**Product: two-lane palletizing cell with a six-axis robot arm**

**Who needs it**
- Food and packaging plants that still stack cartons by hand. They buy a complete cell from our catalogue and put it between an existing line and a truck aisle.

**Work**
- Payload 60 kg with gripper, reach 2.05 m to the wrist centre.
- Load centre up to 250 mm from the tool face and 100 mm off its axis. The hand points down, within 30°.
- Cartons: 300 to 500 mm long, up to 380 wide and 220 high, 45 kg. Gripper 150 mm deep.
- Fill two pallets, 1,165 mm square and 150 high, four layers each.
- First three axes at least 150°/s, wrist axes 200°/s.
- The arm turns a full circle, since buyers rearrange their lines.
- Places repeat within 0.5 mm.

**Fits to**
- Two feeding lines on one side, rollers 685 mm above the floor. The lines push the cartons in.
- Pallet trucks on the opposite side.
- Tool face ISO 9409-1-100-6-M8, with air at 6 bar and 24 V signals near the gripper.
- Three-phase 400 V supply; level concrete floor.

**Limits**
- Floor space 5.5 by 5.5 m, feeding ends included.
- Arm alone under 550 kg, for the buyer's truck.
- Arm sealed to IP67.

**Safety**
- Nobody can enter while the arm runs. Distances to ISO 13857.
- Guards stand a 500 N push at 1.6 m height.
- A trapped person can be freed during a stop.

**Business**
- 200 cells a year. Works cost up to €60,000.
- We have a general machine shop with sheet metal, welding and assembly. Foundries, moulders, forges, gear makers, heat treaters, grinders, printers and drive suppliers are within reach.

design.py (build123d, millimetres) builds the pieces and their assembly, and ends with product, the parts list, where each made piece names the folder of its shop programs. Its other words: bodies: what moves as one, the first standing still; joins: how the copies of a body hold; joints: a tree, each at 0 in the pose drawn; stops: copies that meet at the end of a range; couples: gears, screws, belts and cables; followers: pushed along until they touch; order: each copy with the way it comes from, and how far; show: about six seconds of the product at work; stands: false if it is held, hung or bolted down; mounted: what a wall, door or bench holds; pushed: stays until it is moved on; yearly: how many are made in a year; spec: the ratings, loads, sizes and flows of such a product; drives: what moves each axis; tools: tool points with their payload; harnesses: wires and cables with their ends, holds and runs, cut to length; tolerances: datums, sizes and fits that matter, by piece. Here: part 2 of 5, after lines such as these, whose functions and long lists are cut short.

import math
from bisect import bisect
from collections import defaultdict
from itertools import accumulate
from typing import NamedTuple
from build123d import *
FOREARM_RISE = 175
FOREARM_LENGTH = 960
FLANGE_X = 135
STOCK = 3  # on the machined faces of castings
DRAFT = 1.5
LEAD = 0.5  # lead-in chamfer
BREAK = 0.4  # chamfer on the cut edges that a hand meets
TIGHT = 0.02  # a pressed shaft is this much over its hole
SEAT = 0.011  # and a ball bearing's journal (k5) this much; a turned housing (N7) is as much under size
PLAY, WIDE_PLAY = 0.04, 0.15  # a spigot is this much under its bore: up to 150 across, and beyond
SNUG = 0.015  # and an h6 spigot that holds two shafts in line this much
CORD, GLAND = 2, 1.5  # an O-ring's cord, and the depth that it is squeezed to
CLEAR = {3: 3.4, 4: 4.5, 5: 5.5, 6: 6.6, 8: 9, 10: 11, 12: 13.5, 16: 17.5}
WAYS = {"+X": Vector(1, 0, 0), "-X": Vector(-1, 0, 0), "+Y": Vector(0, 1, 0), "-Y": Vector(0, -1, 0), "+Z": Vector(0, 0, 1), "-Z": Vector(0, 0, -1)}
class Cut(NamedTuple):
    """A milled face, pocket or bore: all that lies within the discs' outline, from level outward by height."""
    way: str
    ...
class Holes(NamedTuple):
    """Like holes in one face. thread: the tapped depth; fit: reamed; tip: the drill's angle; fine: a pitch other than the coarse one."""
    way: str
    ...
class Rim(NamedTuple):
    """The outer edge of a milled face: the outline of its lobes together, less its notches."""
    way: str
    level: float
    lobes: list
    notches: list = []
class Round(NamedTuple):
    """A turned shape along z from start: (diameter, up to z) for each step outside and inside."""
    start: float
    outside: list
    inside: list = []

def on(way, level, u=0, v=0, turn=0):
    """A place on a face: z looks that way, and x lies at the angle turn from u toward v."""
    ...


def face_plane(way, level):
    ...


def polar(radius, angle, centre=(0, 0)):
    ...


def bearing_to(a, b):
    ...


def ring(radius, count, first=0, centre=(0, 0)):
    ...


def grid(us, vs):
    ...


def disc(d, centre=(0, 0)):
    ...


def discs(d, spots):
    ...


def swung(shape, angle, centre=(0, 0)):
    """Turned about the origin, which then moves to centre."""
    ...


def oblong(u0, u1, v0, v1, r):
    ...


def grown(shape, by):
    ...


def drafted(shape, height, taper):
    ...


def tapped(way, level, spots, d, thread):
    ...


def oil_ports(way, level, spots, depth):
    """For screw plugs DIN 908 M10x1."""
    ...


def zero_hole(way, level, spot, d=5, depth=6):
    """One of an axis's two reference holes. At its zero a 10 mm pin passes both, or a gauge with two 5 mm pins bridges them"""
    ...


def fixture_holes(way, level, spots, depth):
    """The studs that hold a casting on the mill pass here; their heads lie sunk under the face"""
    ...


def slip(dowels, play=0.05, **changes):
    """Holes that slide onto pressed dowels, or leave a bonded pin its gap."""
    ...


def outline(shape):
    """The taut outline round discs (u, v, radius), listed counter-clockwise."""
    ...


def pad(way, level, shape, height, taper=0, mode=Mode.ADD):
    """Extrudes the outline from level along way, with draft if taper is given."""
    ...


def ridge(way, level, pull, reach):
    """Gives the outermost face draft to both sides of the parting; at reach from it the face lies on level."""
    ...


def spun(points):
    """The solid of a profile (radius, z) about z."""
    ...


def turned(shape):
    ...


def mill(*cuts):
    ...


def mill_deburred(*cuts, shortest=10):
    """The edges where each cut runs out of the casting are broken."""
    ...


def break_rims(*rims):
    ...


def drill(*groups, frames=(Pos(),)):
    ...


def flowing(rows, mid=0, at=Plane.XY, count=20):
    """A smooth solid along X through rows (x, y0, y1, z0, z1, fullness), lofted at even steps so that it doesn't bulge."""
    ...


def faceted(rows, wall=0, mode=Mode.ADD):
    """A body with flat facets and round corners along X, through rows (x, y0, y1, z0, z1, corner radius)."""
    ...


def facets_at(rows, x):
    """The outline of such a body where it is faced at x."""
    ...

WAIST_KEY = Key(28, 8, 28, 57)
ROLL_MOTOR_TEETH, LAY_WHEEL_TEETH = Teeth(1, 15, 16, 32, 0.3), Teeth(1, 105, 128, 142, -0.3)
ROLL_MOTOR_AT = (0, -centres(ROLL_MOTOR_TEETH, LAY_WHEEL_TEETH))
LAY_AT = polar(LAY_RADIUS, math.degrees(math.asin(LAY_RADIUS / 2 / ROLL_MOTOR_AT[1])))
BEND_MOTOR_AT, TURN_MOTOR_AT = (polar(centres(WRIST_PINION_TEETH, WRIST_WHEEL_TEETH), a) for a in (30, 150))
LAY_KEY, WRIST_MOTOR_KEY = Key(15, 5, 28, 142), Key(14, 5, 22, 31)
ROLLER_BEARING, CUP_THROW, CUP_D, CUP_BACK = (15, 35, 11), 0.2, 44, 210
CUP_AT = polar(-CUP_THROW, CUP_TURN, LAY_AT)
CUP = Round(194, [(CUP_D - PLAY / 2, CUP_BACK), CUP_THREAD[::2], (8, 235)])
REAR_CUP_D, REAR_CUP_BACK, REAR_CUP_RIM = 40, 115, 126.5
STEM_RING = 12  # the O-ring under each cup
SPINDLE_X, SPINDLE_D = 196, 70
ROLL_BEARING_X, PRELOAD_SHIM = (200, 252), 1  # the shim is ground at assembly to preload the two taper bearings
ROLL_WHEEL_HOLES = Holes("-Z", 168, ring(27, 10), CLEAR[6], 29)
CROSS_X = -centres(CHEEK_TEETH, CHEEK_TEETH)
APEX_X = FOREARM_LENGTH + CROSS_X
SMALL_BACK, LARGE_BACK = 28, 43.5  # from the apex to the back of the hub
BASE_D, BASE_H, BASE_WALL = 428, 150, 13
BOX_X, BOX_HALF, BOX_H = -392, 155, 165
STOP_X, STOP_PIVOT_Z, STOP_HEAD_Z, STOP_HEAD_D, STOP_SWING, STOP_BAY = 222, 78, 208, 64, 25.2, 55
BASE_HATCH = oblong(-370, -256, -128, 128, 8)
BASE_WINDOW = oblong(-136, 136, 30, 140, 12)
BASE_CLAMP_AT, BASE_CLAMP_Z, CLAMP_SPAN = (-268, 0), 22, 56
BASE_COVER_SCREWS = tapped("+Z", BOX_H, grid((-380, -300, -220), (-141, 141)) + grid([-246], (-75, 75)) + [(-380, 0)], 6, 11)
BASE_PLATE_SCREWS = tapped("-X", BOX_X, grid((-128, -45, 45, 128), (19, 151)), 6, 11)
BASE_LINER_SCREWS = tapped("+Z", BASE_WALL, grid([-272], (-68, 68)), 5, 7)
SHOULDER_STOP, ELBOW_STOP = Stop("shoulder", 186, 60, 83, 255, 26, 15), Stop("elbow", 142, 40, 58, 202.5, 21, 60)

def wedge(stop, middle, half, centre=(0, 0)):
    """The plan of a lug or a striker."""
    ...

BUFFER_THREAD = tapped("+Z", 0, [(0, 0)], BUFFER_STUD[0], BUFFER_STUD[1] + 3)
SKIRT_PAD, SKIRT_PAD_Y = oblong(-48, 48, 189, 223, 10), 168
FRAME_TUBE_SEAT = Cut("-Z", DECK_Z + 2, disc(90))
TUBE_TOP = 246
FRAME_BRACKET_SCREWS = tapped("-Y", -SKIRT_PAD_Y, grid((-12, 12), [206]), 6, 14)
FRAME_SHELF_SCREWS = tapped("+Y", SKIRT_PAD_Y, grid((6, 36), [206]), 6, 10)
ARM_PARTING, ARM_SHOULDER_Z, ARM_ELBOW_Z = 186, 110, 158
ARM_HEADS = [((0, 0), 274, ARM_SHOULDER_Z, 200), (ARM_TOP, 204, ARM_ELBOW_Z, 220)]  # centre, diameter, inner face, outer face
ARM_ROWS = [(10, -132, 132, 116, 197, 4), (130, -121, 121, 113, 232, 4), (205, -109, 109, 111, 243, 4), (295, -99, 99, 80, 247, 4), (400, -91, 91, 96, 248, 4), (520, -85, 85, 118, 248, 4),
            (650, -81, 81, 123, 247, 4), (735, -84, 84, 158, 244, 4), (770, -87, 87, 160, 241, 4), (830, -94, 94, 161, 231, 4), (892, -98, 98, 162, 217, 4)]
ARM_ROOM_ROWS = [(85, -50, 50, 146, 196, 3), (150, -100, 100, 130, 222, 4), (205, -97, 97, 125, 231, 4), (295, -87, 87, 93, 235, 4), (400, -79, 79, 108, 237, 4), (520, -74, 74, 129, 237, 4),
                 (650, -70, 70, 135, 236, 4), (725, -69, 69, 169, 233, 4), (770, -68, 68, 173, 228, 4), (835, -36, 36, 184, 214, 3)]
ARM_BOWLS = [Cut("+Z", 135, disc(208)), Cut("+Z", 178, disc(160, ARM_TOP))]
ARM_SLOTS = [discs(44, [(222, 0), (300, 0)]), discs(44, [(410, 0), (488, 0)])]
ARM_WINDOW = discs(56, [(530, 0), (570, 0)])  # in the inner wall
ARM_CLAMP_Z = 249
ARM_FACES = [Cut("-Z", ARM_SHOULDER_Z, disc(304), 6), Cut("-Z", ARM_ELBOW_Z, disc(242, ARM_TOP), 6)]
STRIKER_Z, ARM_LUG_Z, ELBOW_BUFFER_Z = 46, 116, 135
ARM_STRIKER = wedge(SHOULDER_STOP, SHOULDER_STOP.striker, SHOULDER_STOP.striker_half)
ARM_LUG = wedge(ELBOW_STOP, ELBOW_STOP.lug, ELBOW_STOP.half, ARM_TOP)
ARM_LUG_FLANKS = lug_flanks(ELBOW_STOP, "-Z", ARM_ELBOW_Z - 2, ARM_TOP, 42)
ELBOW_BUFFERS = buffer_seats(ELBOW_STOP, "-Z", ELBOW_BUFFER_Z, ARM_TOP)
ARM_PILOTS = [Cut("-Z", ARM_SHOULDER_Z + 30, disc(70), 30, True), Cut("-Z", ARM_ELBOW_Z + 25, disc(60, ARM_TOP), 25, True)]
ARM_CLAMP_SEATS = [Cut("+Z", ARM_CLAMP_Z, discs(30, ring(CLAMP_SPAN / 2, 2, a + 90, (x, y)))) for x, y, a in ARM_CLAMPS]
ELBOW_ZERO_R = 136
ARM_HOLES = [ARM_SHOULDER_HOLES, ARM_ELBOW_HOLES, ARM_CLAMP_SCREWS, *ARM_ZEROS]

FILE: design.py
def arm_skin():
    with BuildPart() as part:
        for centre, d, inner, outer in ARM_HEADS:
            pad("-Z", ARM_PARTING, disc(d, centre), ARM_PARTING - inner + STOCK, DRAFT)
            pad("+Z", ARM_PARTING, disc(d, centre), outer - ARM_PARTING, 4)
            fillet(part.edges().filter_by_position(Axis.Z, outer - 0.1, outer + 0.1), 9)
        add(flowing(ARM_ROWS, ARM_PARTING, count=28))
        for plan, root, tip, face in ((grown(ARM_STRIKER, 1.5), 130, STRIKER_Z, ARM_FACES[0]), (grown(ARM_LUG, STOCK + 1), ARM_PARTING, ARM_LUG_Z, ARM_FACES[1])):
            with BuildPart():
                pad("-Z", root, plan, root - tip, DRAFT)
                pad("-Z", face.level - STOCK, grown(face.discs, 2), 80, -DRAFT, Mode.SUBTRACT)
        for seat in ARM_CLAMP_SEATS:
            pad("+Z", ARM_CLAMP_Z - 25, grown(seat.discs, 1), 25 + STOCK, 9)
    return part.part


def arm_room():
    with BuildPart() as part:
        add(flowing(ARM_ROOM_ROWS, ARM_PARTING + 4, count=24))
        pad("-Z", 160, discs(12, grid([SHOULDER_STOP.radius], (-110, 110))), 50, -3, Mode.SUBTRACT)  # a rib backs the striker
        pad("-Z", ARM_PARTING, grown(ARM_LUG, 4), 30, -10, Mode.SUBTRACT)
        for bowl in ARM_BOWLS:
            pad("+Z", bowl.level + STOCK, grown(bowl.discs, 2), 255 - bowl.level, -3)
        for slot in ARM_SLOTS:
            pad("+Z", 215, slot, 43)
        pad("-Z", 150, ARM_WINDOW, 42)
    return part.part


def make_lower_arm():
    with BuildPart() as part:
        add(arm_skin())
        add(arm_room(), mode=Mode.SUBTRACT)
        mill_deburred(*ARM_FACES, *ARM_BOWLS, *ARM_CLAMP_SEATS)
        mill(*ARM_LUG_FLANKS, *ARM_PILOTS)
        drill(*ARM_HOLES)
        drill(BUFFER_THREAD, frames=ELBOW_BUFFERS)
    return part.part


# ---------------------------------------------------------------- elbow housing, rear cover, gear case; origin on the forearm's axis, above the elbow axis

ELBOW_AT = (0, -FOREARM_RISE)
HOUSING_BACK, HOUSING_FRONT, HOUSING_Y, HOUSING_WALL = -130, 125, -112, 9
HOUSING_ROWS = [(HOUSING_BACK - STOCK, -106, 141, -266, 153, 24), (-60, -108, 143, -297, 155, 24), (0, -110, 145, -305, 157, 24), (60, -108, 143, -290, 155, 24),
                (HOUSING_FRONT + STOCK, -106, 141, -225, 153, 24)]
HOUSING_ROOM_ROWS = [(HOUSING_BACK + 18, -106, 141, -273, 153, 24), *HOUSING_ROWS[1:4], (HOUSING_FRONT - 22, -106, 141, -245, 153, 24)]
COVER_WALL, COVER_FLANGE = 5, 12
COVER_ROWS = [(HOUSING_BACK + STOCK, -106, 141, -267, 153, 24), (-144, -105, 140, -262, 152, 24), (-186, -103, 138, -205, 148, 24), (-218, -99, 134, -150, 88, 24), (-238, -82, 117, -82, 42, 24)]
COVER_ROOM_ROWS = [(HOUSING_BACK + 15, -106, 141, -268, 153, 24), (-142, -105, 140, -259, 152, 24), (-183, -103, 138, -203, 148, 24), (-215, -99, 134, -148, 86, 24), (-233, -84, 119, -84, 44, 24)]
COVER_BOSSES = discs(28, grid([-97], (-195, -120)))
# The elbow's striker is a steel block, sunk in a pocket whose wall takes the blow (120 MPa)
BLOCK, BLOCK_SUNK, BLOCK_H = wedge(ELBOW_STOP, ELBOW_STOP.striker, ELBOW_STOP.striker_half, ELBOW_AT), 14, 56
BLOCK_POCKET = Cut("-Y", HOUSING_Y + BLOCK_SUNK, grown(BLOCK, 0.05), BLOCK_SUNK)
BLOCK_SCREWS = tapped("-Y", BLOCK_POCKET.level, swung(grid([ELBOW_STOP.radius + 1], (-16, 16)), ELBOW_STOP.striker, ELBOW_AT), 10, 23)
BLOCK_HOLES = Holes("-Y", BLOCK_POCKET.level - BLOCK_H + 11, BLOCK_SCREWS.spots, CLEAR[10], BLOCK_H - 10)
BLOCK_SEATS = [Cut("-Y", BLOCK_HOLES.level, disc(18, s), 11) for s in BLOCK_HOLES.spots]
HOUSING_ZERO = zero_hole("-Y", HOUSING_Y, polar(ELBOW_ZERO_R, 90 + ELBOW_STOP.lug, ELBOW_AT), 10, 33)
HATCH_Y, HATCH_D, HATCH_RIM = 146, 180, 226  # the elbow motor comes out through the left wall
HATCH_FACE = Cut("+Y", HATCH_Y, oblong(-115, 115, -290, -60, 10), 6)
HATCH_SCREWS = tapped("+Y", HATCH_Y, ring(100, 8, 22.5, ELBOW_AT), 6, 11)
# A pad on the left wall for a gripper's valves, with outlets for air and signals
USER_PAD, USER_OUTLETS = [(-91, 100, 22), (0, 100, 34)], {"air": (-88, 102), "signals": (-44, 102)}
USER_FACE = Cut("+Y", HATCH_Y, grown(USER_PAD, 4), 6)
USER_PORTS = Holes("+Y", HATCH_Y, [*USER_OUTLETS.values()], 16, 25, 22, fine=1.5)
USER_SCREWS = tapped("+Y", HATCH_Y, grid((-16, 16), (84, 116)), 6, 11)
CABLE_ENTRY = (-72, -96)
BRIDGE_X, BRIDGE_Y, BRIDGE_Z = -86, -66, -78  # the face of the cast bridge that the harness is tied to
PLATE_X = 111
PLATE_LOBES = [disc(202), disc(142, LAY_AT), oblong(-44, 60, -108, 0, 10)]
HOUSING_FACES = [Cut(way, x, oblong(-125, 160, -290, 170, 10)) for way, x in (("-X", HOUSING_BACK), ("+X", HOUSING_FRONT))]
HOUSING_SIDE = Cut("-Y", HOUSING_Y, oblong(-135, 135, -335, 5, 10), 6)
HOUSING_BORE = Cut("-Y", HOUSING_Y + 29, disc(176, ELBOW_AT), 29, True)
HOUSING_SIDE_PADS = [[(*ELBOW_AT, 123), *grown(BLOCK[1:3], 10), (0, -20, 14)], [(*ELBOW_AT, 60), (0, HOUSING_ZERO.spots[0][1] - 4, 13), (*HOUSING_ZERO.spots[0], 13)]]
HOUSING_BACK_RIM = Rim("-X", HOUSING_BACK, [facets_at(HOUSING_ROWS, HOUSING_BACK)])
HOUSING_FRONT_RIM = Rim("+X", HOUSING_FRONT, [[(y, z if z > 0 else z - r, r) for y, z, r in facets_at(HOUSING_ROWS, HOUSING_FRONT)]])  # it runs out at the blunt lower edge
HOUSING_SIDE_RIM = Rim("-Y", HOUSING_Y, HOUSING_SIDE_PADS)
HOUSING_LEFT_RIMS = [Rim("+Y", HATCH_Y, [boss]) for boss in (disc(HATCH_RIM, ELBOW_AT), USER_PAD)]
HOUSING_MOUTH = oblong(-94, 129, -238, 128, 24)
HOUSING_RING = tapped("-Y", HOUSING_Y, ring(108, 16, 11.25, ELBOW_AT), 8, 21)
HOUSING_COVER_SCREWS = tapped("-X", HOUSING_BACK, grid((-42, 77), (-251, 140)), 6, 13)
HOUSING_CASE_SCREWS = tapped("+X", HOUSING_FRONT, [(-80, 126), (17, 132), (115, 126), (120, 40), (115, -160), (17, -190), (-80, -160)], 10, 25)
HOUSING_DOWELS = Holes("+X", HOUSING_FRONT, [(-35, 128), (65, -180)], 8, 12, fit=True)
HOUSING_END_STUDS, HOUSING_SIDE_STUDS = grid((-55, 95), (100, -175)), ring(100, 4, 45, ELBOW_AT)  # gear case, reducer and hatch cover their holes
HOUSING_FIXTURE_HOLES = [*fixture_holes("+X", HOUSING_FRONT, HOUSING_END_STUDS, 30), *fixture_holes("-Y", HOUSING_Y, HOUSING_SIDE_STUDS, 36), *fixture_holes("+Y", HATCH_Y, HOUSING_SIDE_STUDS, 26)]
HOUSING_HOLES = [HOUSING_RING, HOUSING_COVER_SCREWS, HOUSING_CASE_SCREWS, HOUSING_DOWELS, BLOCK_SCREWS, HOUSING_ZERO, HATCH_SCREWS, USER_PORTS, USER_SCREWS]
COVER_FACE = Cut("+X", HOUSING_BACK, HOUSING_FACES[0].discs)
COVER_HOLES = Holes("+X", HOUSING_BACK, HOUSING_COVER_SCREWS.spots, CLEAR[6], COVER_FLANGE + 1)
COVER_SEAT_STOCK = 2
COVER_SEATS = [Cut("-X", HOUSING_BACK - COVER_FLANGE, disc(14, s), COVER_SEAT_STOCK + 1) for s in COVER_HOLES.spots]  # spot faces under the screws' heads


def housing_skin():
    with BuildPart() as part:
        faceted(HOUSING_ROWS)
        for boss in HOUSING_SIDE_PADS:
            pad("-Y", HOUSING_Y + 30, boss, 40)
        ridge("-Y", HOUSING_Y - STOCK, "+X", 124)
        for boss in (disc(HATCH_RIM, ELBOW_AT), USER_PAD):
            pad("+Y", HATCH_Y - 30, boss, 40)
        ridge("+Y", HATCH_Y + STOCK, "+X", HATCH_RIM / 2)
    return part.part


def housing_room():
    """The motor room"""
    with BuildPart() as part:
        faceted(HOUSING_ROOM_ROWS, HOUSING_WALL)
        pad("-X", HOUSING_BACK + 20, HOUSING_MOUTH, 30)
        pad("+Y", HOUSING_Y, [(*ELBOW_AT, 124), *grown(BLOCK[1:3], 12)], 28, mode=Mode.SUBTRACT)
        pad("+Y", HOUSING_Y, discs(24, BLOCK_SCREWS.spots), 48, mode=Mode.SUBTRACT)
        pad("-Y", HOUSING_Y + 30, grown(HOUSING_BORE.discs, -STOCK), 42)
        bridge = outline(oblong(-22, 22, -40, 0, 5)) - outline(oblong(-12, 12, -17.5, -7, 3))
        extrude(Pos(BRIDGE_X, BRIDGE_Y, BRIDGE_Z) * bridge, 5, both=True, mode=Mode.SUBTRACT)
        for boss in (disc(HATCH_RIM, ELBOW_AT), USER_PAD):
            pad("-Y", HATCH_Y, boss, 18, mode=Mode.SUBTRACT)
        pad("+Y", HATCH_Y - 24, disc(HATCH_D, ELBOW_AT), 36)
        for lobe in (*PLATE_LOBES, discs(34, [CABLE_ENTRY, (0, 0)])):
            pad("+X", HOUSING_FRONT - 24, grown(lobe, 2), 34)
    return part.part


def make_elbow_housing():
    with BuildPart() as part:
        add(housing_skin())
        add(housing_room(), mode=Mode.SUBTRACT)
        mill(*HOUSING_FACES, HOUSING_SIDE, HOUSING_BORE, BLOCK_POCKET, HATCH_FACE, USER_FACE)
        break_rims(HOUSING_BACK_RIM, HOUSING_FRONT_RIM, HOUSING_SIDE_RIM, *HOUSING_LEFT_RIMS)
        drill(*HOUSING_HOLES, *HOUSING_FIXTURE_HOLES)
    return part.part


def make_elbow_stop():
    with BuildPart() as part:
        pad("-Y", BLOCK_POCKET.level, BLOCK, BLOCK_H)
        mill(*BLOCK_SEATS)
        drill(BLOCK_HOLES)
    return part.part


def screw_channel(spot, d):
    return discs(d, [spot, (spot[0], spot[1] + math.copysign(40, spot[1]))])


def cover_room():
    with BuildPart() as part:
        faceted(COVER_ROOM_ROWS, COVER_WALL)
        for spot in COVER_HOLES.spots:
            pad("-X", COVER_ROOM_ROWS[0][0], screw_channel(spot, 17 + 2 * COVER_WALL), 120, -2, Mode.SUBTRACT)
    return part.part


def cover_skin():
    with BuildPart() as part:
        faceted(COVER_ROWS)
        for boss in COVER_BOSSES:
            pad("-X", COVER_ROWS[0][0], [boss], 36, 2)
        for spot in COVER_HOLES.spots:
            pad("-X", HOUSING_BACK - COVER_FLANGE - COVER_SEAT_STOCK, screw_channel(spot, 18), 100, -2, Mode.SUBTRACT)
    return part.part


def make_rear_cover():
    with BuildPart() as part:
        add(cover_skin())
        add(cover_room(), mode=Mode.SUBTRACT)
        mill(COVER_FACE, *COVER_SEATS)
        drill(COVER_HOLES)
    return part.part


CASE_FRONT, NOSE_X, NOSE_D = 212, 285, 158
CASE_ROWS = [(HOUSING_FRONT - STOCK, -106, 141, -226, 153, 24), (143, -105, 140, -208, 149, 26), (186, -102, 134, -146, 112, 44), (CASE_FRONT, -88, 122, -128, 90, 56)]
CASE_LOBES = [disc(176), disc(118, LAY_AT)]
CASE_POCKETS = [[(108, 70, 12), (104, 92, 16), (72, 104, 12)], [(-25, -122, 16), (-40, -150, 14), (10, -152, 12)]]
CASE_BACK = Cut("-X", HOUSING_FRONT, oblong(-125, 160, -240, 170, 10))
CASE_NOSE = Cut("+X", NOSE_X, disc(NOSE_D + 20))
NOSE_ROOT, NOSE_TAPER, NOSE_LOBES = CASE_FRONT - 10, 3, [disc(NOSE_D + 8), disc(40, (0, 69))]  # the small one is the boss of the reference hole
CASE_BACK_RIM = Rim("-X", HOUSING_FRONT, [facets_at(CASE_ROWS, HOUSING_FRONT)])
CASE_NOSE_RIM = Rim("+X", NOSE_X, [drafted(lobe, NOSE_X - NOSE_ROOT, NOSE_TAPER) for lobe in NOSE_LOBES])
CASE_REAR_SEAT = Cut("-X", ROLL_BEARING_X[0] + 20, disc(100 - TIGHT), 26, True)
CASE_SEAL_SEAT = Cut("+X", NOSE_X - 11, disc(110), 11, True)
CASE_FRONT_SEAT = Cut("+X", ROLL_BEARING_X[1], disc(100 - TIGHT), CASE_SEAL_SEAT.level - ROLL_BEARING_X[1], True)
CASE_CUP_SEAT = Cut("-X", CUP_BACK, disc(CUP_D, CUP_AT), CUP_BACK - CUP.start, True)
CASE_STEM_GLAND = Cut("-X", CUP_BACK + GLAND, disc(STEM_RING + 2 * CORD, CUP_AT), GLAND)
CASE_STEM_HOLE = Holes("-X", CUP_BACK, [CUP_AT], CLEAR[10], 12)
CASE_NUT_SEAT = Cut("+X", CUP_BACK + 8, disc(26, CUP_AT), 68)
CASE_ZERO = zero_hole("+Z", 86, (NOSE_X - 8, 0), depth=7)
CASE_GLAND_FACE = Cut("+X", CASE_FRONT - 4, disc(60, CABLE_ENTRY), 6)
CASE_GLAND_SEAT = Cut("+X", CASE_GLAND_FACE.level - 22, disc(42, CABLE_ENTRY), 22, True)
CASE_CABLE_WAY = Cut("-X", CASE_GLAND_SEAT.level + 1, disc(35, CABLE_ENTRY), 63)
CASE_SCREW_HOLES = Holes("-X", HOUSING_FRONT, HOUSING_CASE_SCREWS.spots, CLEAR[10], 19)
CASE_STUD_SEATS, CASE_STUD_HOLES = fixture_holes(*CASE_SCREW_HOLES[:3], 62)
CASE_SCREW_SEATS = [Cut("+X", HOUSING_FRONT + 17, discs(23, [s, polar(26, bearing_to((17, 0), s), s)]), 70) for s in CASE_SCREW_HOLES.spots]
PLATE_DOWELS = Holes("+X", HOUSING_FRONT, [polar(94.5, 90), polar(65, -50, LAY_AT)], 5, 15, fit=True)
CASE_PLATE_SCREWS = tapped("-X", HOUSING_FRONT, [*(polar(94.5, a) for a in (12, 62, 118, 175, 208)), *(polar(65, a, LAY_AT) for a in (-115, -75, -15))], 5, 13)
CASE_OIL = oil_ports("+X", CASE_FRONT - 2, [(98, -40), (28, -108)], 20)
CASE_OIL_SEATS = [Cut("+X", CASE_OIL.level, disc(20, s), 3) for s in CASE_OIL.spots]
CASE_HOLES = [CASE_SCREW_HOLES, CASE_PLATE_SCREWS, slip(HOUSING_DOWELS, way="-X"), PLATE_DOWELS._replace(way="-X", depth=10), CASE_OIL, CASE_STEM_HOLE, CASE_ZERO, CASE_STUD_SEATS]


def case_skin():
    with BuildPart() as part:
        for lobe in NOSE_LOBES:
            pad("+X", NOSE_ROOT, lobe, NOSE_X + STOCK - NOSE_ROOT, NOSE_TAPER)
        faceted(CASE_ROWS)
        pad("+X", HOUSING_FRONT, disc(60, CABLE_ENTRY), CASE_FRONT - 1 - HOUSING_FRONT, DRAFT)
        pad("+X", CASE_FRONT - 10, disc(CUP_D + 18, CUP_AT), CASE_NUT_SEAT.level + STOCK - CASE_FRONT + 10, 8)
        pad("+X", CASE_FRONT - 10, disc(26, (-78, 0)), 44, 3)
    return part.part


def case_room():
    """The oil bath of the spur gears, the cable way and two pockets"""
    with BuildPart() as part:
        for lobe in CASE_LOBES:
            pad("+X", HOUSING_FRONT - 6, lobe, 75, DRAFT)
        pad("+X", HOUSING_FRONT, disc(92), NOSE_X + 8 - HOUSING_FRONT)
        pad("+X", HOUSING_FRONT - 10, grown(CASE_CABLE_WAY.discs, -STOCK), 105)
        for pocket in CASE_POCKETS:
            pad("+X", HOUSING_FRONT - 10, pocket, 50, 3)
    return part.part


def make_gear_case():
    with BuildPart() as part:
        add(case_skin())
        add(case_room(), mode=Mode.SUBTRACT)
        mill(CASE_BACK, CASE_NOSE, CASE_REAR_SEAT, CASE_SEAL_SEAT, CASE_FRONT_SEAT, CASE_CUP_SEAT, CASE_STEM_GLAND)
        *open_seats, lowest_seat, sheltered_seat = CASE_SCREW_SEATS  # the last one lies under the conduit's boss
        mill_deburred(CASE_NUT_SEAT, CASE_GLAND_FACE, *open_seats, *CASE_OIL_SEATS)
        mill_deburred(lowest_seat, shortest=0)
        mill(sheltered_seat, CASE_GLAND_SEAT, CASE_CABLE_WAY)
        break_rims(CASE_BACK_RIM, CASE_NOSE_RIM)
        drill(*CASE_HOLES)
    return part.part


WRIST_MOTORS_AT, WRIST_MOTOR_SPIGOT = (ROLL_MOTOR_AT, BEND_MOTOR_AT, TURN_MOTOR_AT), 70
PLATE_PILOTS = [Cut(way, level, disc(WRIST_MOTOR_SPIGOT, s), HOUSING_FRONT + 1 - PLATE_X, True) for way, level in (("+X", PLATE_X - 1), ("-X", HOUSING_FRONT + 1)) for s in WRIST_MOTORS_AT]
PLATE_CUP_SEAT = Cut("+X", REAR_CUP_BACK, disc(REAR_CUP_D, CUP_AT), HOUSING_FRONT - REAR_CUP_BACK, True)
PLATE_STEM_GLAND = CASE_STEM_GLAND._replace(way="+X", level=REAR_CUP_BACK - GLAND)
PLATE_STEM_HOLE = Holes("+X", REAR_CUP_BACK, [CUP_AT], CLEAR[10], 5)
PLATE_SHAFT_RELIEF = Cut("+X", HOUSING_FRONT - 2, disc(16), 2)
PLATE_HOLES = Holes("+X", HOUSING_FRONT, CASE_PLATE_SCREWS.spots, CLEAR[5], 15)
PLATE_MOTOR_SCREWS = tapped("+X", HOUSING_FRONT, [s for at in WRIST_MOTORS_AT for s in ring(45, 4, 45, at)], 5, 16)


def plate_outline():
    with BuildSketch(mode=Mode.PRIVATE) as sketch:
        for lobe in PLATE_LOBES:
            add(outline(lobe))
        offset(amount=12)
        offset(amount=-12)
    return sketch.sketch


def make_motor_plate():
    """Carries the three wrist motors and closes the oil bath"""
    with BuildPart() as part:
        extrude(face_plane("+X", PLATE_X) * plate_outline(), HOUSING_FRONT - PLATE_X, WAYS["+X"])
        mill(*PLATE_PILOTS, PLATE_CUP_SEAT, PLATE_STEM_GLAND, PLATE_SHAFT_RELIEF)
        drill(PLATE_HOLES, PLATE_STEM_HOLE, PLATE_MOTOR_SCREWS, slip(PLATE_DOWELS))
    return part.part


# ---------------------------------------------------------------- forearm tube; z runs along it from the elbow axis

FORK_BACK, CARRIER_RIM = -270, 5  # the wrist's screws clamp the shaft carrier's rim between tube and fork
TUBE_FACE, TUBE_FLANGE, TUBE_FLANGE_D = FOREARM_LENGTH + FORK_BACK - CARRIER_RIM, 14, 146
TUBE_SHOULDER, TUBE_RELIEF = ROLL_BEARING_X[1] + 20, 5
TUBE_CURVE = [(76, NOSE_X + 14), (71, 345), (59, 395), (53, 440), (50, 540), (50, 635), (53, TUBE_FACE - TUBE_FLANGE - TUBE_RELIEF)]
TUBE_ROOM = [(16, SPINDLE_X - 10), (16, 222), (23, 238), (25, 292), (56, 312), (58, 345), (48, 395), (43, 440), (40, 540), (41, TUBE_FACE + 10)]
TUBE_PILOT = Cut("+Z", TUBE_FACE - 4, disc(96), 4, True)
TUBE_WHEEL_SCREWS = tapped("-Z", SPINDLE_X, swung(ROLL_WHEEL_HOLES.spots, bearing_to((0, 0), LAY_AT)), 6, 15)
TUBE_FLANGE_HOLES = Holes("+Z", TUBE_FACE, ring(63, 8, 22.5), CLEAR[8], TUBE_FLANGE + 1)
TUBE_DOWEL = Holes("+Z", TUBE_FACE, [(0, 63)], 8, TUBE_FLANGE + 1, fit=True)
TUBE_ZERO = zero_hole("+Y", TUBE_CURVE[0][0], (0, NOSE_X + 8))


def tube_skin(stock=0):
    spindle, flange, under = (SPINDLE_D + TIGHT) / 2 + stock, TUBE_FLANGE_D / 2 + stock, TUBE_FACE - TUBE_FLANGE - stock
    collar, neck = TUBE_CURVE[0], TUBE_CURVE[-1]
    with BuildPart() as part:
        with BuildSketch(Plane.XZ):
            with BuildLine():
                Spline(*TUBE_CURVE)
                Polyline(neck, *([] if stock else [(neck[0], under)]), (flange, under + stock / 3), (flange, TUBE_FACE + stock * 0.6), (0, TUBE_FACE + stock * 3), (0, SPINDLE_X - stock * 2),
                         (spindle - LEAD, SPINDLE_X - stock), (spindle, SPINDLE_X + LEAD - stock), (spindle, TUBE_SHOULDER - stock), (39 + stock, TUBE_SHOULDER - stock), (40 + stock, TUBE_SHOULDER + 2 - stock),
                         (40 + stock, NOSE_X + 2 - stock * 2), (collar[0], NOSE_X + 2 - stock * 0.7), collar)
            make_face()
        revolve(axis=Axis.Z)
    return part.part


def tube_room():
    return spun([(0, TUBE_ROOM[0][1]), *TUBE_ROOM, (0, TUBE_ROOM[-1][1])])


def make_forearm_tube():
    with BuildPart() as part:
        add(tube_skin())
        add(tube_room(), mode=Mode.SUBTRACT)
        mill(TUBE_PILOT)
        drill(TUBE_WHEEL_SCREWS, TUBE_FLANGE_HOLES, TUBE_DOWEL, TUBE_ZERO)
    return part.part


# ---------------------------------------------------------------- wrist; origin at the wrist centre

CROSS_AT = (CROSS_X, 0)
# Each cheek holds two like gears and no idler
CHEEK, CHEEK_Y, GAP_Y, WRIST_HALF = [(*CROSS_AT, 79), (0, 0, 86)], 80, 58, 105
FORK_ROWS = [(FORK_BACK - 5, -74, 74, -75, 75, 2.2), (-256, -75, 75, -78, 78, 2.6), (-232, -73, 73, -79, 79, 3.2), (-195, -69, 69, -78, 78, 3.6), (-165, -65, 65, -75, 75, 3.6), (-140, -58, 58, -68, 68, 3.6)]
FORK_GAP = [(100, -110), (100, 110), (-165, 110), (-126, 58), (-103, 44), (-75, 4), (-75, -4), (-103, -44), (-126, -58), (-165, -110)]
FORK_FACE = Cut("-X", FORK_BACK, disc(190), 5)
FORK_PILOT = Cut("-X", FORK_BACK + 8, disc(96), 8, True)
FORK_SIDES = [Cut(way, side * CHEEK_Y, grown(CHEEK, 1), 21) for way, side in (("+Y", 1), ("-Y", -1))]
FORK_REDUCER_SEAT = Cut("+Y", 72, disc(135), 8)
FORK_REDUCER_BORE = Cut("+Y", GAP_Y - 1, disc(110), 15, True)
FORK_BEARING_BORE = Cut("-Y", 1 - GAP_Y, disc(100), CHEEK_Y + 1 - GAP_Y, True)
SLEEVE_DS = (78, 44)  # left and right: each sleeve goes in from outside with its mitre gear on
SLEEVE_SCREWS = [ring(d / 2 + 5.5, count, 180 / count) for d, count in zip(SLEEVE_DS, (4, 3))]
FORK_SLEEVE_SEATS = [Cut(c.way, math.copysign(76, c.level), disc(d + 22, CROSS_AT), 4) for c, d in zip(FORK_SIDES, SLEEVE_DS)]
FORK_SLEEVE_BORES = [Cut(c.way, math.copysign(44, c.level), disc(d, CROSS_AT), 32, True) for c, d in zip(FORK_SIDES, SLEEVE_DS)]
FORK_STUDS = [polar(59, a, CROSS_AT) for a in (105, 180, 255)]
FORK_OIL_WAYS = [holes for c in FORK_SIDES for holes in fixture_holes(c.way, c.level, FORK_STUDS, CHEEK_Y + 1)]  # they join both cheeks to one oil bath
FORK_ZERO = zero_hole("+Z", 87, (12, -65), depth=7)
SIDE_SCREWS = [*(polar(77, a) for a in (-90, -30, 30, 90)), *(polar(73.5, a, CROSS_AT) for a in (90, 150, 210, 270))]
FORK_SIDE_SCREWS = [tapped(c.way, c.level, SIDE_SCREWS, 4, 10) for c in FORK_SIDES]
FORK_SLEEVE_SCREWS = [tapped(c.way, c.level, [(CROSS_X + u, v) for u, v in spots], 4, 10) for c, spots in zip(FORK_SLEEVE_SEATS, SLEEVE_SCREWS)]
FORK_REDUCER_SCREWS = tapped("+Y", FORK_REDUCER_SEAT.level, ring(61, 12, 15), 5, 16)
FORK_TUBE_SCREWS = tapped("-X", FORK_BACK, TUBE_FLANGE_HOLES.spots, 8, 19)
FORK_HOLES = [*FORK_SIDE_SCREWS, *FORK_SLEEVE_SCREWS, FORK_REDUCER_SCREWS, FORK_TUBE_SCREWS, *FORK_OIL_WAYS, FORK_ZERO, Holes("-X", FORK_BACK, TUBE_DOWEL.spots, 8, 12, fit=True)]


def fork_skin():
    with BuildPart() as part:
        for way in ("+Y", "-Y"):
            pad(way, 0, grown(CHEEK, 2), CHEEK_Y + STOCK, 1.4)
        add(flowing(FORK_ROWS, at=Plane.XZ, count=12))
        ridge("-X", FORK_BACK - STOCK, "+Y", 75)
    return part.part


def fork_gap():
    with BuildPart() as part:
        with BuildSketch(Plane.XZ) as gap:
            Polygon(*FORK_GAP, align=None)
            fillet(gap.vertices().filter_by_position(Axis.Y, -60, 60), 8)
        extrude(amount=GAP_Y, both=True)
    return part.part


def fork_room():
    """The room of the mitre gears"""
    with BuildPart() as part:
        pad("+Y", -46, disc(81, CROSS_AT), 92)
        pad("+X", FORK_BACK - 10, disc(79), CROSS_X - FORK_BACK + 10)
        faceted([(-243, -44, 44, -44, 44, 36), (-228, -65, 65, -59, 59, 44), (-210, -65, 65, -58, 58, 40), (-175, -62, 62, -53, 53, 30), (-155, -44, 44, -44, 44, 24)])
    return part.part


def make_wrist_fork():
    with BuildPart() as part:
        add(fork_skin())
        add([fork_gap(), fork_room()], mode=Mode.SUBTRACT)
        mill(FORK_FACE, FORK_PILOT, *FORK_SIDES, FORK_REDUCER_SEAT, FORK_REDUCER_BORE, FORK_BEARING_BORE, *FORK_SLEEVE_SEATS, *FORK_SLEEVE_BORES)
        drill(*FORK_HOLES)
    return part.part


SIDE_COVER_H, SIDE_COVER_EDGE = WRIST_HALF - CHEEK_Y, 10
SIDE_COVER_POCKET = Cut("-Z", 19, discs(136, [CROSS_AT, (0, 0)]), 19)
SIDE_COVER_RELIEFS = [Cut("-Z", 21, disc(22, s), 2) for s in (CROSS_AT, (0, 0))]
SIDE_COVER_OIL = oil_ports("+Z", SIDE_COVER_H, [(-145, -16)], 11)
SIDE_COVER_HOLES = Holes("-Z", 0, SIDE_SCREWS, CLEAR[4], 14)
SIDE_COVER_SEATS = [Cut("+Z", 12, disc(8, s), SIDE_COVER_H - 12) for s in SIDE_SCREWS]


def make_wrist_cover():
    with BuildPart() as part:
        pad("+Z", 0, CHEEK, SIDE_COVER_H)
        fillet(part.edges().group_by(Axis.Z)[-1], SIDE_COVER_EDGE)
        mill(SIDE_COVER_POCKET, *SIDE_COVER_RELIEFS, *SIDE_COVER_SEATS)
        drill(SIDE_COVER_HOLES, SIDE_COVER_OIL)
    return part.part


TILT_D, TILT_LEFT, TILT_RIGHT, TILT_FRONT = 112, 34, -54, 68
TILT_LEFT_FACE = Cut("+Y", TILT_LEFT, disc(116), 24)
TILT_RIGHT_FACE = Cut("-Y", TILT_RIGHT, oblong(-70, 80, -70, 70, 10), 5)
TILT_FRONT_FACE = Cut("+X", TILT_FRONT, disc(130), 6)
TILT_CROSS_BORE = Cut("-Y", TILT_LEFT + 1, disc(50), TILT_LEFT + 1 - TILT_RIGHT, True)
TILT_PILOT = Cut("+X", TILT_FRONT - 6, disc(80), 6, True)
TILT_OIL = oil_ports("-X", -53, [(10, 0)], 34)
TILT_OIL_SEAT = Cut("-X", TILT_OIL.level, disc(20, TILT_OIL.spots[0]), 5)
TILT_LEFT_SCREWS = tapped("+Y", TILT_LEFT, ring(37, 9)[1:], 6, 17)
TILT_DOWELS = Holes("+Y", TILT_LEFT, [polar(39, a) for a in (100, -100)], 8, 12, fit=True)  # they back the screws, which hold 700 N m by friction
TILT_ZEROS = [zero_hole("+Z", 56, (FORK_ZERO.spots[0][0], -44), depth=7), zero_hole("-Z", -57, (TILT_FRONT - 8, 0), depth=7)]
TILT_RIGHT_SCREWS = tapped("-Y", TILT_RIGHT, ring(32, 6, 30), 5, 12)
TILT_FRONT_SCREWS = tapped("+X", TILT_FRONT, ring(50.5, 8, 22.5), 5, 17)
TILT_HOLES = [TILT_LEFT_SCREWS, TILT_RIGHT_SCREWS, TILT_FRONT_SCREWS, TILT_DOWELS, TILT_OIL, *TILT_ZEROS]


def tilt_skin():
    with BuildPart() as part:
        pad("+Y", 0, disc(TILT_D + 2), TILT_LEFT + STOCK, DRAFT)
        pad("-Y", 0, disc(TILT_D + 2), STOCK - TILT_RIGHT, DRAFT)
        add(on("+X", 0) * spun([(0, -3), (TILT_D / 2 - 3, 0), (TILT_D / 2 + 0.5, TILT_FRONT + 5), (0, TILT_FRONT + 5)]))
        ridge("+X", TILT_FRONT + STOCK, "+Y", TILT_D / 2)
    return part.part


def tilt_room():
    """The room of the last mitre pair"""
    with BuildPart() as part:
        pad("+Y", -65, grown(TILT_CROSS_BORE.discs, -2), 130)
        pad("+X", 0, disc(44), TILT_FRONT + 10, -4)
    return part.part


def make_tilt_housing():
    with BuildPart() as part:
        add(tilt_skin())
        add(tilt_room(), mode=Mode.SUBTRACT)
        mill(TILT_LEFT_FACE, TILT_RIGHT_FACE, TILT_FRONT_FACE, TILT_CROSS_BORE, TILT_PILOT, TILT_OIL_SEAT)
        drill(*TILT_HOLES)
    return part.part


# Turned carriers of the wrist's bearings and the waist's cable tube
TRUNNION = Round(46, [(50 - PLAY, -TILT_RIGHT), (85, 68), (80 + SEAT, 78)], [(32 - SEAT, 55), (28, 67), (32 - SEAT, 78)])
TRUNNION_HOLES = Holes("+Z", 70, TILT_RIGHT_SCREWS.spots, CLEAR[5], 17)
TRUNNION_SEATS = [Cut("+Z", TRUNNION_HOLES.level, disc(10, s), 8) for s in TRUNNION_HOLES.spots]
BEND_SLEEVE, SLEEVE = (Round(46, [(d - PLAY, 76), (d + 21, CHEEK_Y)], [(32 - SEAT, 55), (28, 67), (32 - SEAT, CHEEK_Y)]) for d in SLEEVE_DS)
BEND_SLEEVE_HOLES, SLEEVE_HOLES = (Holes("+Z", CHEEK_Y, spots, CLEAR[4], 5) for spots in SLEEVE_SCREWS)
BEND_SLEEVE_OIL_WAYS = Holes("+Z", CHEEK_Y, ring(28, 8, 22.5), 14, 35)
CARRIER_FACE, CARRIER_END = TUBE_FACE + CARRIER_RIM, APEX_X - LARGE_BACK - 0.5

CARRIER = Round(TUBE_PILOT.level + LEAD, [(96 - PLAY, TUBE_FACE), (TUBE_FLANGE_D, CARRIER_FACE), (96 - PLAY, CARRIER_FACE + FORK_PILOT.height - LEAD), (50, CARRIER_END)],
                [(39, CARRIER_END - 17), (37, CARRIER_END - 9), (33, CARRIER_END - 6.5), (37 - SEAT, CARRIER_END)])
CARRIER_HOLES = [TUBE_FLANGE_HOLES._replace(level=CARRIER_FACE, depth=CARRIER_RIM + 1), slip(TUBE_DOWEL, level=CARRIER_FACE, depth=CARRIER_RIM + 2)]
CARRIER_RING, CARRIER_GROOVE = 104, 3  # the O-ring that seals the wrist's oil against the fork's face, and its groove's width
WAIST_BUSH_D, BUSH_LENGTH = 56, 24
CABLE_TUBE = Round(78, [(75, FRAME_TUBE_SEAT.level - 4), (84, FRAME_TUBE_SEAT.level), (76 + 3 * TIGHT, TUBE_TOP)], [(52, TUBE_TOP - BUSH_LENGTH), (WAIST_BUSH_D, TUBE_TOP)])
# The guide turns with the tube. Its elbow lays the harness flat, and the harness winds round its snail like a clock spring: the waist bends it and doesn't twist it.
GUIDE_BORE, GUIDE_BEND, GUIDE_WALL, GUIDE_FLANGE, GUIDE_MOUTH_Z, GUIDE_LOW = 28, 50, 3.5, 5, 36, 17
GUIDE_MOUTH_X, GUIDE_TURN, GUIDE_WRAP = 58, -30, 130  # the channel stays closed so far round the snail, until it points the way that it moves
GUIDE_SNAIL = (15, 40, 62)  # where it starts beside the mouth, and the radii of its two halves
GUIDE_SCREWS = tapped("-Z", CABLE_TUBE.start, ring(32, 3, 60), 5, 12)

# ISO 9409-1-100-6-M8
TOOL_FLANGE = Round(119, [(125, FLANGE_X)], [(40, FLANGE_X - 6), (63, FLANGE_X)])
TOOL_THREADS = tapped("+Z", FLANGE_X, ring(50, 6, 30), 8, 19)
TOOL_DOWEL = Holes("+Z", FLANGE_X, [(50, 0)], 8, 10, fit=True)
TOOL_CLOCK = Holes("+Z", FLANGE_X - 6, [polar(27, 30)], 6, 12, fit=True)  # its pin finds the reducer's output one way only
TOOL_ZERO = zero_hole("-X", -TOOL_FLANGE.outside[0][0] / 2, (0, FLANGE_X - 8))
TOOL_FLANGE_HOLES = Holes("+Z", FLANGE_X - 7, ring(39, 6), CLEAR[6], 10)
TOOL_FLANGE_SEATS = [Cut("+Z", TOOL_FLANGE_HOLES.level, disc(11, s), 7) for s in TOOL_FLANGE_HOLES.spots]


def make_trunnion():
    with BuildPart() as part:
        add(turned(TRUNNION))
        mill(*TRUNNION_SEATS)
        drill(TRUNNION_HOLES)
    return part.part


def make_bearing_sleeve():
    with BuildPart() as part:
        add(turned(SLEEVE))
        drill(SLEEVE_HOLES)
    return part.part


def make_bend_sleeve():
    with BuildPart() as part:
        add(turned(BEND_SLEEVE))
        drill(BEND_SLEEVE_HOLES, BEND_SLEEVE_OIL_WAYS)
    return part.part


def make_shaft_carrier():
    with BuildPart() as part:
        add(turned(CARRIER))
        with BuildSketch(Plane.XY.offset(CARRIER_FACE)):
            Circle((CARRIER_RING + CORD + CARRIER_GROOVE) / 2)
            Circle((CARRIER_RING + CORD - CARRIER_GROOVE) / 2, mode=Mode.SUBTRACT)
        extrude(amount=-GLAND, mode=Mode.SUBTRACT)
        drill(*CARRIER_HOLES)
    return part.part


def make_cable_tube():
    with BuildPart() as part:
        add(turned(CABLE_TUBE))
        drill(GUIDE_SCREWS)
    return part.part


def snail(wall=0):
    start, small, large = GUIDE_SNAIL
    top = start + 2 * small
    with BuildSketch(mode=Mode.PRIVATE) as sketch:
        with BuildLine():
            first = CenterArc((GUIDE_MOUTH_X, top - small), small, -90, 180)
            second = CenterArc((GUIDE_MOUTH_X, top - large), large, 90, 180)
            Line(second @ 1, first @ 0)
        make_face()
        if wall:
            offset(amount=-wall)
    return sketch.sketch


def guide_elbow(d, mode=Mode.ADD):
    mouth = disc(d, (0, GUIDE_MOUTH_Z))
    pad("+X", GUIDE_BEND, mouth, GUIDE_MOUTH_X - GUIDE_BEND, mode=mode)
    revolve((face_plane("+X", GUIDE_BEND) * outline(mouth)).faces(), Axis((GUIDE_BEND, 0, GUIDE_MOUTH_Z + GUIDE_BEND), (0, 1, 0)), 90, mode=mode)
    revolve((face_plane("+X", GUIDE_MOUTH_X) * outline(mouth)).faces(), Axis((GUIDE_MOUTH_X, sum(GUIDE_SNAIL[:2]), 0), (0, 0, 1)), GUIDE_WRAP, mode=mode)


def make_cable_guide():
    """Its flange also covers the reducer's spinning input."""
    top, neck, spigot = CABLE_TUBE.start, GUIDE_MOUTH_Z + GUIDE_BEND, CABLE_TUBE.inside[0][0] - 0.6
    under = top - GUIDE_FLANGE
    with BuildPart() as part:
        extrude(Plane.XY.offset(GUIDE_LOW) * snail(), top - GUIDE_LOW, WAYS["+Z"])
        extrude(Plane.XY.offset(GUIDE_LOW) * snail(GUIDE_WALL), under - GUIDE_LOW, WAYS["+Z"], mode=Mode.SUBTRACT)
        pad("+Z", under, disc(116), GUIDE_FLANGE)
        pad("+Z", top, disc(spigot), neck + 12 - top)
        guide_elbow(GUIDE_BORE + 2 * GUIDE_WALL)
        guide_elbow(GUIDE_BORE, Mode.SUBTRACT)
        pad("+Z", neck, disc(GUIDE_BORE), 12, -40, Mode.SUBTRACT)
        drill(Holes("-Z", under, GUIDE_SCREWS.spots, CLEAR[5], GUIDE_FLANGE + 1))
    return part.part


def make_tool_flange():
    with BuildPart() as part:
        add(turned(TOOL_FLANGE))
        mill(*TOOL_FLANGE_SEATS)
        drill(TOOL_THREADS, TOOL_DOWEL, TOOL_FLANGE_HOLES, TOOL_CLOCK, TOOL_ZERO)
    return part.part


# ---------------------------------------------------------------- plates and the board

SHEET, PANEL_THICK = 3, 6
FOAM, GASKET = 3, 2  # the gaskets as cut, and as squeezed down to the steel spacers round their screws
PLATE_IN, LID_Z = BOX_X - GASKET, BOX_H + GASKET
PLATE_OUT = PLATE_IN - PANEL_THICK
BOARD_AT, BOARD_Z, BOARD_SIZE, BOARD_THICK = (-313, -34), LID_Z - 9, (160, 100), 1.6
BOARD_HOLES = grid((-74, 0, 74), (-44, 44))
CELL_HOLES = grid([-39], (22.5, 37.5))  # the cell holder is riveted on here
BOARD_PLUGS = [(-55 + 19 * k, -30) for k in range(7)]
BOARD_POSTS = [(BOARD_AT[0] + v, BOARD_AT[1] + u) for u, v in BOARD_HOLES]
VENT_AT, VENT_D = (-280, 96), 32
SOCKETS = {"Power": ((72, 76), 103, 86), "Signal": ((-28, 76), 70, 52)}  # heavy-duty housings 16 B and 6 B: place, screw spacing, length of the cut-out
SOCKET_SCREWS = {name: grid((-span / 2, span / 2), (-16, 16)) for name, (_, span, _) in SOCKETS.items()}
BUTTONS_AT = [(-16 - 19 * k, 124) for k in range(6)]
EARTH_AT, EARTH_LUG_X = (122, 122), PLATE_IN + 0.6
SOCKET_THREADS = tapped("-X", PLATE_OUT, [(y + u, z + v) for name, ((y, z), *_) in SOCKETS.items() for u, v in SOCKET_SCREWS[name]], 4, PANEL_THICK + 2)
GUARD_THREADS = tapped("-X", PLATE_OUT, grid((-127, 0), [124]), 4, PANEL_THICK + 2)
AIR_INLET = Holes("-X", PLATE_OUT, [(-100, 56)], 16, 13, 10, fine=1.5)
CONNECTOR_THREADS = [SOCKET_THREADS, GUARD_THREADS, AIR_INLET, tapped("-X", PLATE_OUT, [EARTH_AT], 5, PANEL_THICK + 2)]
FRAME_CLAMP_AT, FRAME_CLAMP_RISE, BRACKET_THICK = (0, 272), 30, 6
BRACKET_THREADS = tapped("-Y", -SKIRT_PAD_Y - BRACKET_THICK, ring(CLAMP_SPAN / 2, 2, 90 + FRAME_CLAMP_RISE, FRAME_CLAMP_AT), 6, 8)
STOP_THICK, STOP_WIDTH = 20, 44
# A shelf before the frame's left window holds the cables of the waist and shoulder motors clear of its edges
SHELF_X, SHELF_Y, SHELF_Z, SHELF_FOOT_Z = (-92, 44), 109, 280, 196
SHELF_NOTCH = oblong(-120, -2, 170, 255, 12)  # it leaves the oil plug free
CLIPS = [(15, (-78, 122), 140), (18, (-28, 150), 90)]  # bore, place and the cables' heading
CLIP_WALL, CLIP_LEGS, CLIP_SCREW = 2.8, 2, 8.5  # band and lining; both legs together; from the bore's edge to the screw
SHELF_HOLES = Holes("+Y", SKIRT_PAD_Y + SHEET, FRAME_SHELF_SCREWS.spots, CLEAR[6], SHEET + 1)
SHELF_NUTS = Holes("+Z", SHELF_Z, [polar(bore / 2 + CLIP_SCREW, turn - 90, at) for bore, at, turn in CLIPS], 9, SHEET + 1)


class Plate(NamedTuple):
    """A laser-cut plate that stands on level along way. lobes: what stands out from its rim."""
    way: str
    level: float
    thick: float
    rim: list
    holes: list = []
    lobes: list = []


def bores(d, spots):
    return [disc(d, s) for s in spots]


BASE_COVER = Plate("+Z", LID_Z, SHEET, oblong(BOX_X, -210, 1 - BOX_HALF, BOX_HALF - 1, 10),
                   bores(CLEAR[6], BASE_COVER_SCREWS.spots) + bores(4.2, BOARD_POSTS) + [disc(VENT_D + 0.5, VENT_AT), disc(494)])  # it lifts past the waist motor at any angle
CONNECTOR_PLATE = Plate("-X", PLATE_IN, PANEL_THICK, oblong(-146, 146, 8, 162, 6),
                        bores(CLEAR[6], BASE_PLATE_SCREWS.spots) + bores(12.2, BUTTONS_AT) + [oblong(y - cut / 2, y + cut / 2, z - 17.5, z + 17.5, 2) for (y, z), _, cut in SOCKETS.values()])
# Gaskets of closed-cell foam
SPACER_D = 12
BASE_COVER_GASKET = Plate("+Z", BOX_H, FOAM, BASE_COVER.rim, [*bores(SPACER_D, BASE_COVER_SCREWS.spots), BASE_HATCH, BASE_COVER.holes[-1]])
CONNECTOR_GASKET = Plate("-X", BOX_X, FOAM, CONNECTOR_PLATE.rim, [*bores(SPACER_D, BASE_PLATE_SCREWS.spots), BASE_WINDOW])
REAR_COVER_GASKET = Plate("-X", HOUSING_BACK, FOAM, oblong(-105, 140, -265, 152, 24), [*bores(SPACER_D, HOUSING_COVER_SCREWS.spots), HOUSING_MOUTH])

BUTTON_GUARD = Plate("-X", PLATE_OUT, 10, oblong(-135, 8, 107, 141, 5), [oblong(-120, -7, 115, 133, 8)])  # it stands above the buttons, so that a knock frees no brake
GUARD_HOLES = Holes("-X", PLATE_OUT - BUTTON_GUARD.thick, GUARD_THREADS.spots, CLEAR[4], BUTTON_GUARD.thick + 1)
MOTOR_HATCH = Plate("+Y", HATCH_Y, SHEET, disc(HATCH_RIM - 2, ELBOW_AT), bores(CLEAR[6], HATCH_SCREWS.spots))
CLAMP_BRACKET = Plate("-Y", -SKIRT_PAD_Y, BRACKET_THICK, [(-14, 204, 10), (14, 204, 10), (*BRACKET_THREADS.spots[1], 13), (*BRACKET_THREADS.spots[0], 13)], bores(CLEAR[6], FRAME_BRACKET_SCREWS.spots))
STOP_LEVER = Plate("+X", STOP_X, STOP_THICK, discs(STOP_WIDTH, grid([0], (STOP_PIVOT_Z, STOP_HEAD_Z))), [disc(20.3, (0, STOP_PIVOT_Z))], [disc(STOP_HEAD_D, (0, STOP_HEAD_Z))])
# The harness's coil glides on this sheet, which is bowed to pass the base's bore
CABLE_LINER = Plate("+Z", BASE_WALL, 1.5, disc(380), [*bores(CLEAR[5], BASE_LINER_SCREWS.spots), oblong(-300, -250, -48, 48, 12)], [oblong(-284, -150, -88, 88, 10)])


def plate(p, *holes, deburred=False):
    with BuildPart() as part:
        for shape in (p.rim, *p.lobes):
            pad(p.way, p.level, shape, p.thick)
        for hole in p.holes:
            pad(p.way, p.level, hole, p.thick, mode=Mode.SUBTRACT)
        if deburred:
            chamfer(part.faces().filter_by(face_plane(p.way, p.level)).edges(), BREAK)
        drill(*holes)
    return part.part


def make_base_cover():
    with BuildPart() as part:
        add(plate(BASE_COVER))
        chamfer([edge for side in part.faces().filter_by(Axis.Z) for edge in side.outer_wire().edges()], BREAK)
    return part.part


def make_connector_plate():
    return plate(CONNECTOR_PLATE, *CONNECTOR_THREADS)


def make_base_cover_gasket():
    return plate(BASE_COVER_GASKET)


def make_connector_gasket():
    return plate(CONNECTOR_GASKET)


def make_rear_cover_gasket():
    return plate(REAR_COVER_GASKET)


def make_button_guard():
    return plate(BUTTON_GUARD, GUARD_HOLES)


def make_motor_hatch():
    return plate(MOTOR_HATCH)


def make_clamp_bracket():
    return plate(CLAMP_BRACKET, BRACKET_THREADS)


def make_stop_lever():
    return plate(STOP_LEVER)


def make_cable_liner():
    return plate(CABLE_LINER)


def make_cable_shelf():
    with BuildPart() as part:
        with BuildSketch(face_plane("+X", SHELF_X[0])):
            add(outline(oblong(0, SKIRT_PAD_Y + SHEET, 0, SHELF_Z, 2 * SHEET)))
            add(outline(oblong(SHEET, SKIRT_PAD_Y, SHEET, SHELF_Z - SHEET, SHEET)), mode=Mode.SUBTRACT)
            with Locations((SHELF_Y, SHELF_FOOT_Z)):
                Rectangle(SKIRT_PAD_Y, SHELF_Z, align=Align.MIN, mode=Mode.INTERSECT)
        extrude(amount=SHELF_X[1] - SHELF_X[0])
        pad("+Y", SKIRT_PAD_Y, SHELF_NOTCH, SHEET, mode=Mode.SUBTRACT)
        drill(SHELF_HOLES, SHELF_NUTS)
    return part.part


def make_measurement_board():
    with BuildPart() as part:
        with BuildSketch():
            Rectangle(*BOARD_SIZE)
            with Locations(*BOARD_HOLES, *CELL_HOLES):
                Circle(1.6, mode=Mode.SUBTRACT)
        extrude(amount=BOARD_THICK)
    return part.part


# ---------------------------------------------------------------- bought drives; z = 0 is the face that they are mounted by

class Motor(NamedTuple):
    """An AC servo motor with brake and resolver. sockets: (mouth, way out, width) for power and feedback; centre: size and depth of the thread in the shaft's end."""
    side: float
    circle: float
    screw: int
    spigot: float
    flange: float
    body: float
    length: float
    shaft: list
    sockets: list
    play: float = PLAY
    centre: tuple = ()

    @property
    def centre_holes(self):
        return [tapped("+Z", self.shaft[-1][1], [(0, 0)], *self.centre)] if self.centre else []


WAIST_MOTOR = Motor(130, 145, 8, 110, 14, 192, 250, [(34, 45), (WAIST_KEY.shaft, 76)], [((-22, 82, -200), (0, 0, 1), 28), ((16, 76, -200), (0, 0, 1), 16)], centre=(10, 24))
SHOULDER_MOTOR = Motor(148, 165, 10, 130, 16, 200, 244, [(32 - SNUG, 58)], [((-92, -12, -222), (0, -1, 0), 28), ((-84, -12, -190), (0, -1, 0), 16)], SNUG, (12, 28))
ELBOW_MOTOR = Motor(130, 145, 8, 110, 14, 170, 215, [(24 - SNUG, 50)], [((-68, 0, -181), (-1, 0, 0), 20), ((-68, 0, -203), (-1, 0, 0), 16)], SNUG, (8, 19))
WRIST_MOTOR = Motor(80, 90, 5, WRIST_MOTOR_SPIGOT, 8, 130, 165, [(18, 17), (WRIST_MOTOR_KEY.shaft, 45)], [((-14, 0, -173), (0, 0, -1), 20), ((14, 0, -173), (0, 0, -1), 16)])
ROLL_MOTOR = WRIST_MOTOR._replace(shaft=[(ROLL_MOTOR_TEETH.tip, ROLL_MOTOR_TEETH.end)])


def make_motor_case(m):
    with BuildPart() as part:
        with BuildSketch():
            RectangleRounded(m.side, m.side, m.side / 10)
            with Locations(*ring(m.circle / 2, 4, 45)):
                Circle(CLEAR[m.screw] / 2, mode=Mode.SUBTRACT)
        extrude(amount=-m.flange)
        with BuildSketch():
            RegularPolygon(m.side / 2 - 1, 8, major_radius=False, rotation=22.5)
            fillet(vertices(), m.side / 8)
        extrude(amount=-m.body)
        add(turned(Round(-1, [(m.spigot - m.play, 3.5)])))
        add(turned(Round(-m.body - 1, [(m.side / 2 + 2, -30), (m.side / 2 - 6, -28), (m.side / 2, -21), (m.side / 2 - 6, -17), (m.side / 2, -10), (m.shaft[0][0] + 0.1, 5)])), mode=Mode.SUBTRACT)
    return part.part


def make_motor_cap(m):
    """The end that holds the brake, the resolver and the two sockets."""
    with BuildPart() as part:
        add(turned(Round(-m.length, [(m.side - 16, 8 - m.length), (m.side - 3, -m.body)])))
        for mouth, way, width in m.sockets:
            with Locations(Plane(mouth, z_dir=way)):
                Cylinder(width / 2, 34 if m.side > 100 and math.hypot(*mouth[:2]) > 70 else 12, align=(Align.CENTER, Align.CENTER, Align.MAX))
        if math.hypot(*m.sockets[0][0][:2]) > 70:
            a, b = (Vector(mouth) - Vector(way) * 26 for mouth, way, _ in m.sockets)
            with Locations((a + b) / 2):
                Box(*(abs(c) + 22 for c in a - b))
            pad("+Z", -m.body, disc(m.side + 12), 40, mode=Mode.SUBTRACT)
        pad("-Z", -m.body, disc(m.side / 2 + 2), m.length - m.body - 10, mode=Mode.SUBTRACT)
    return part.part
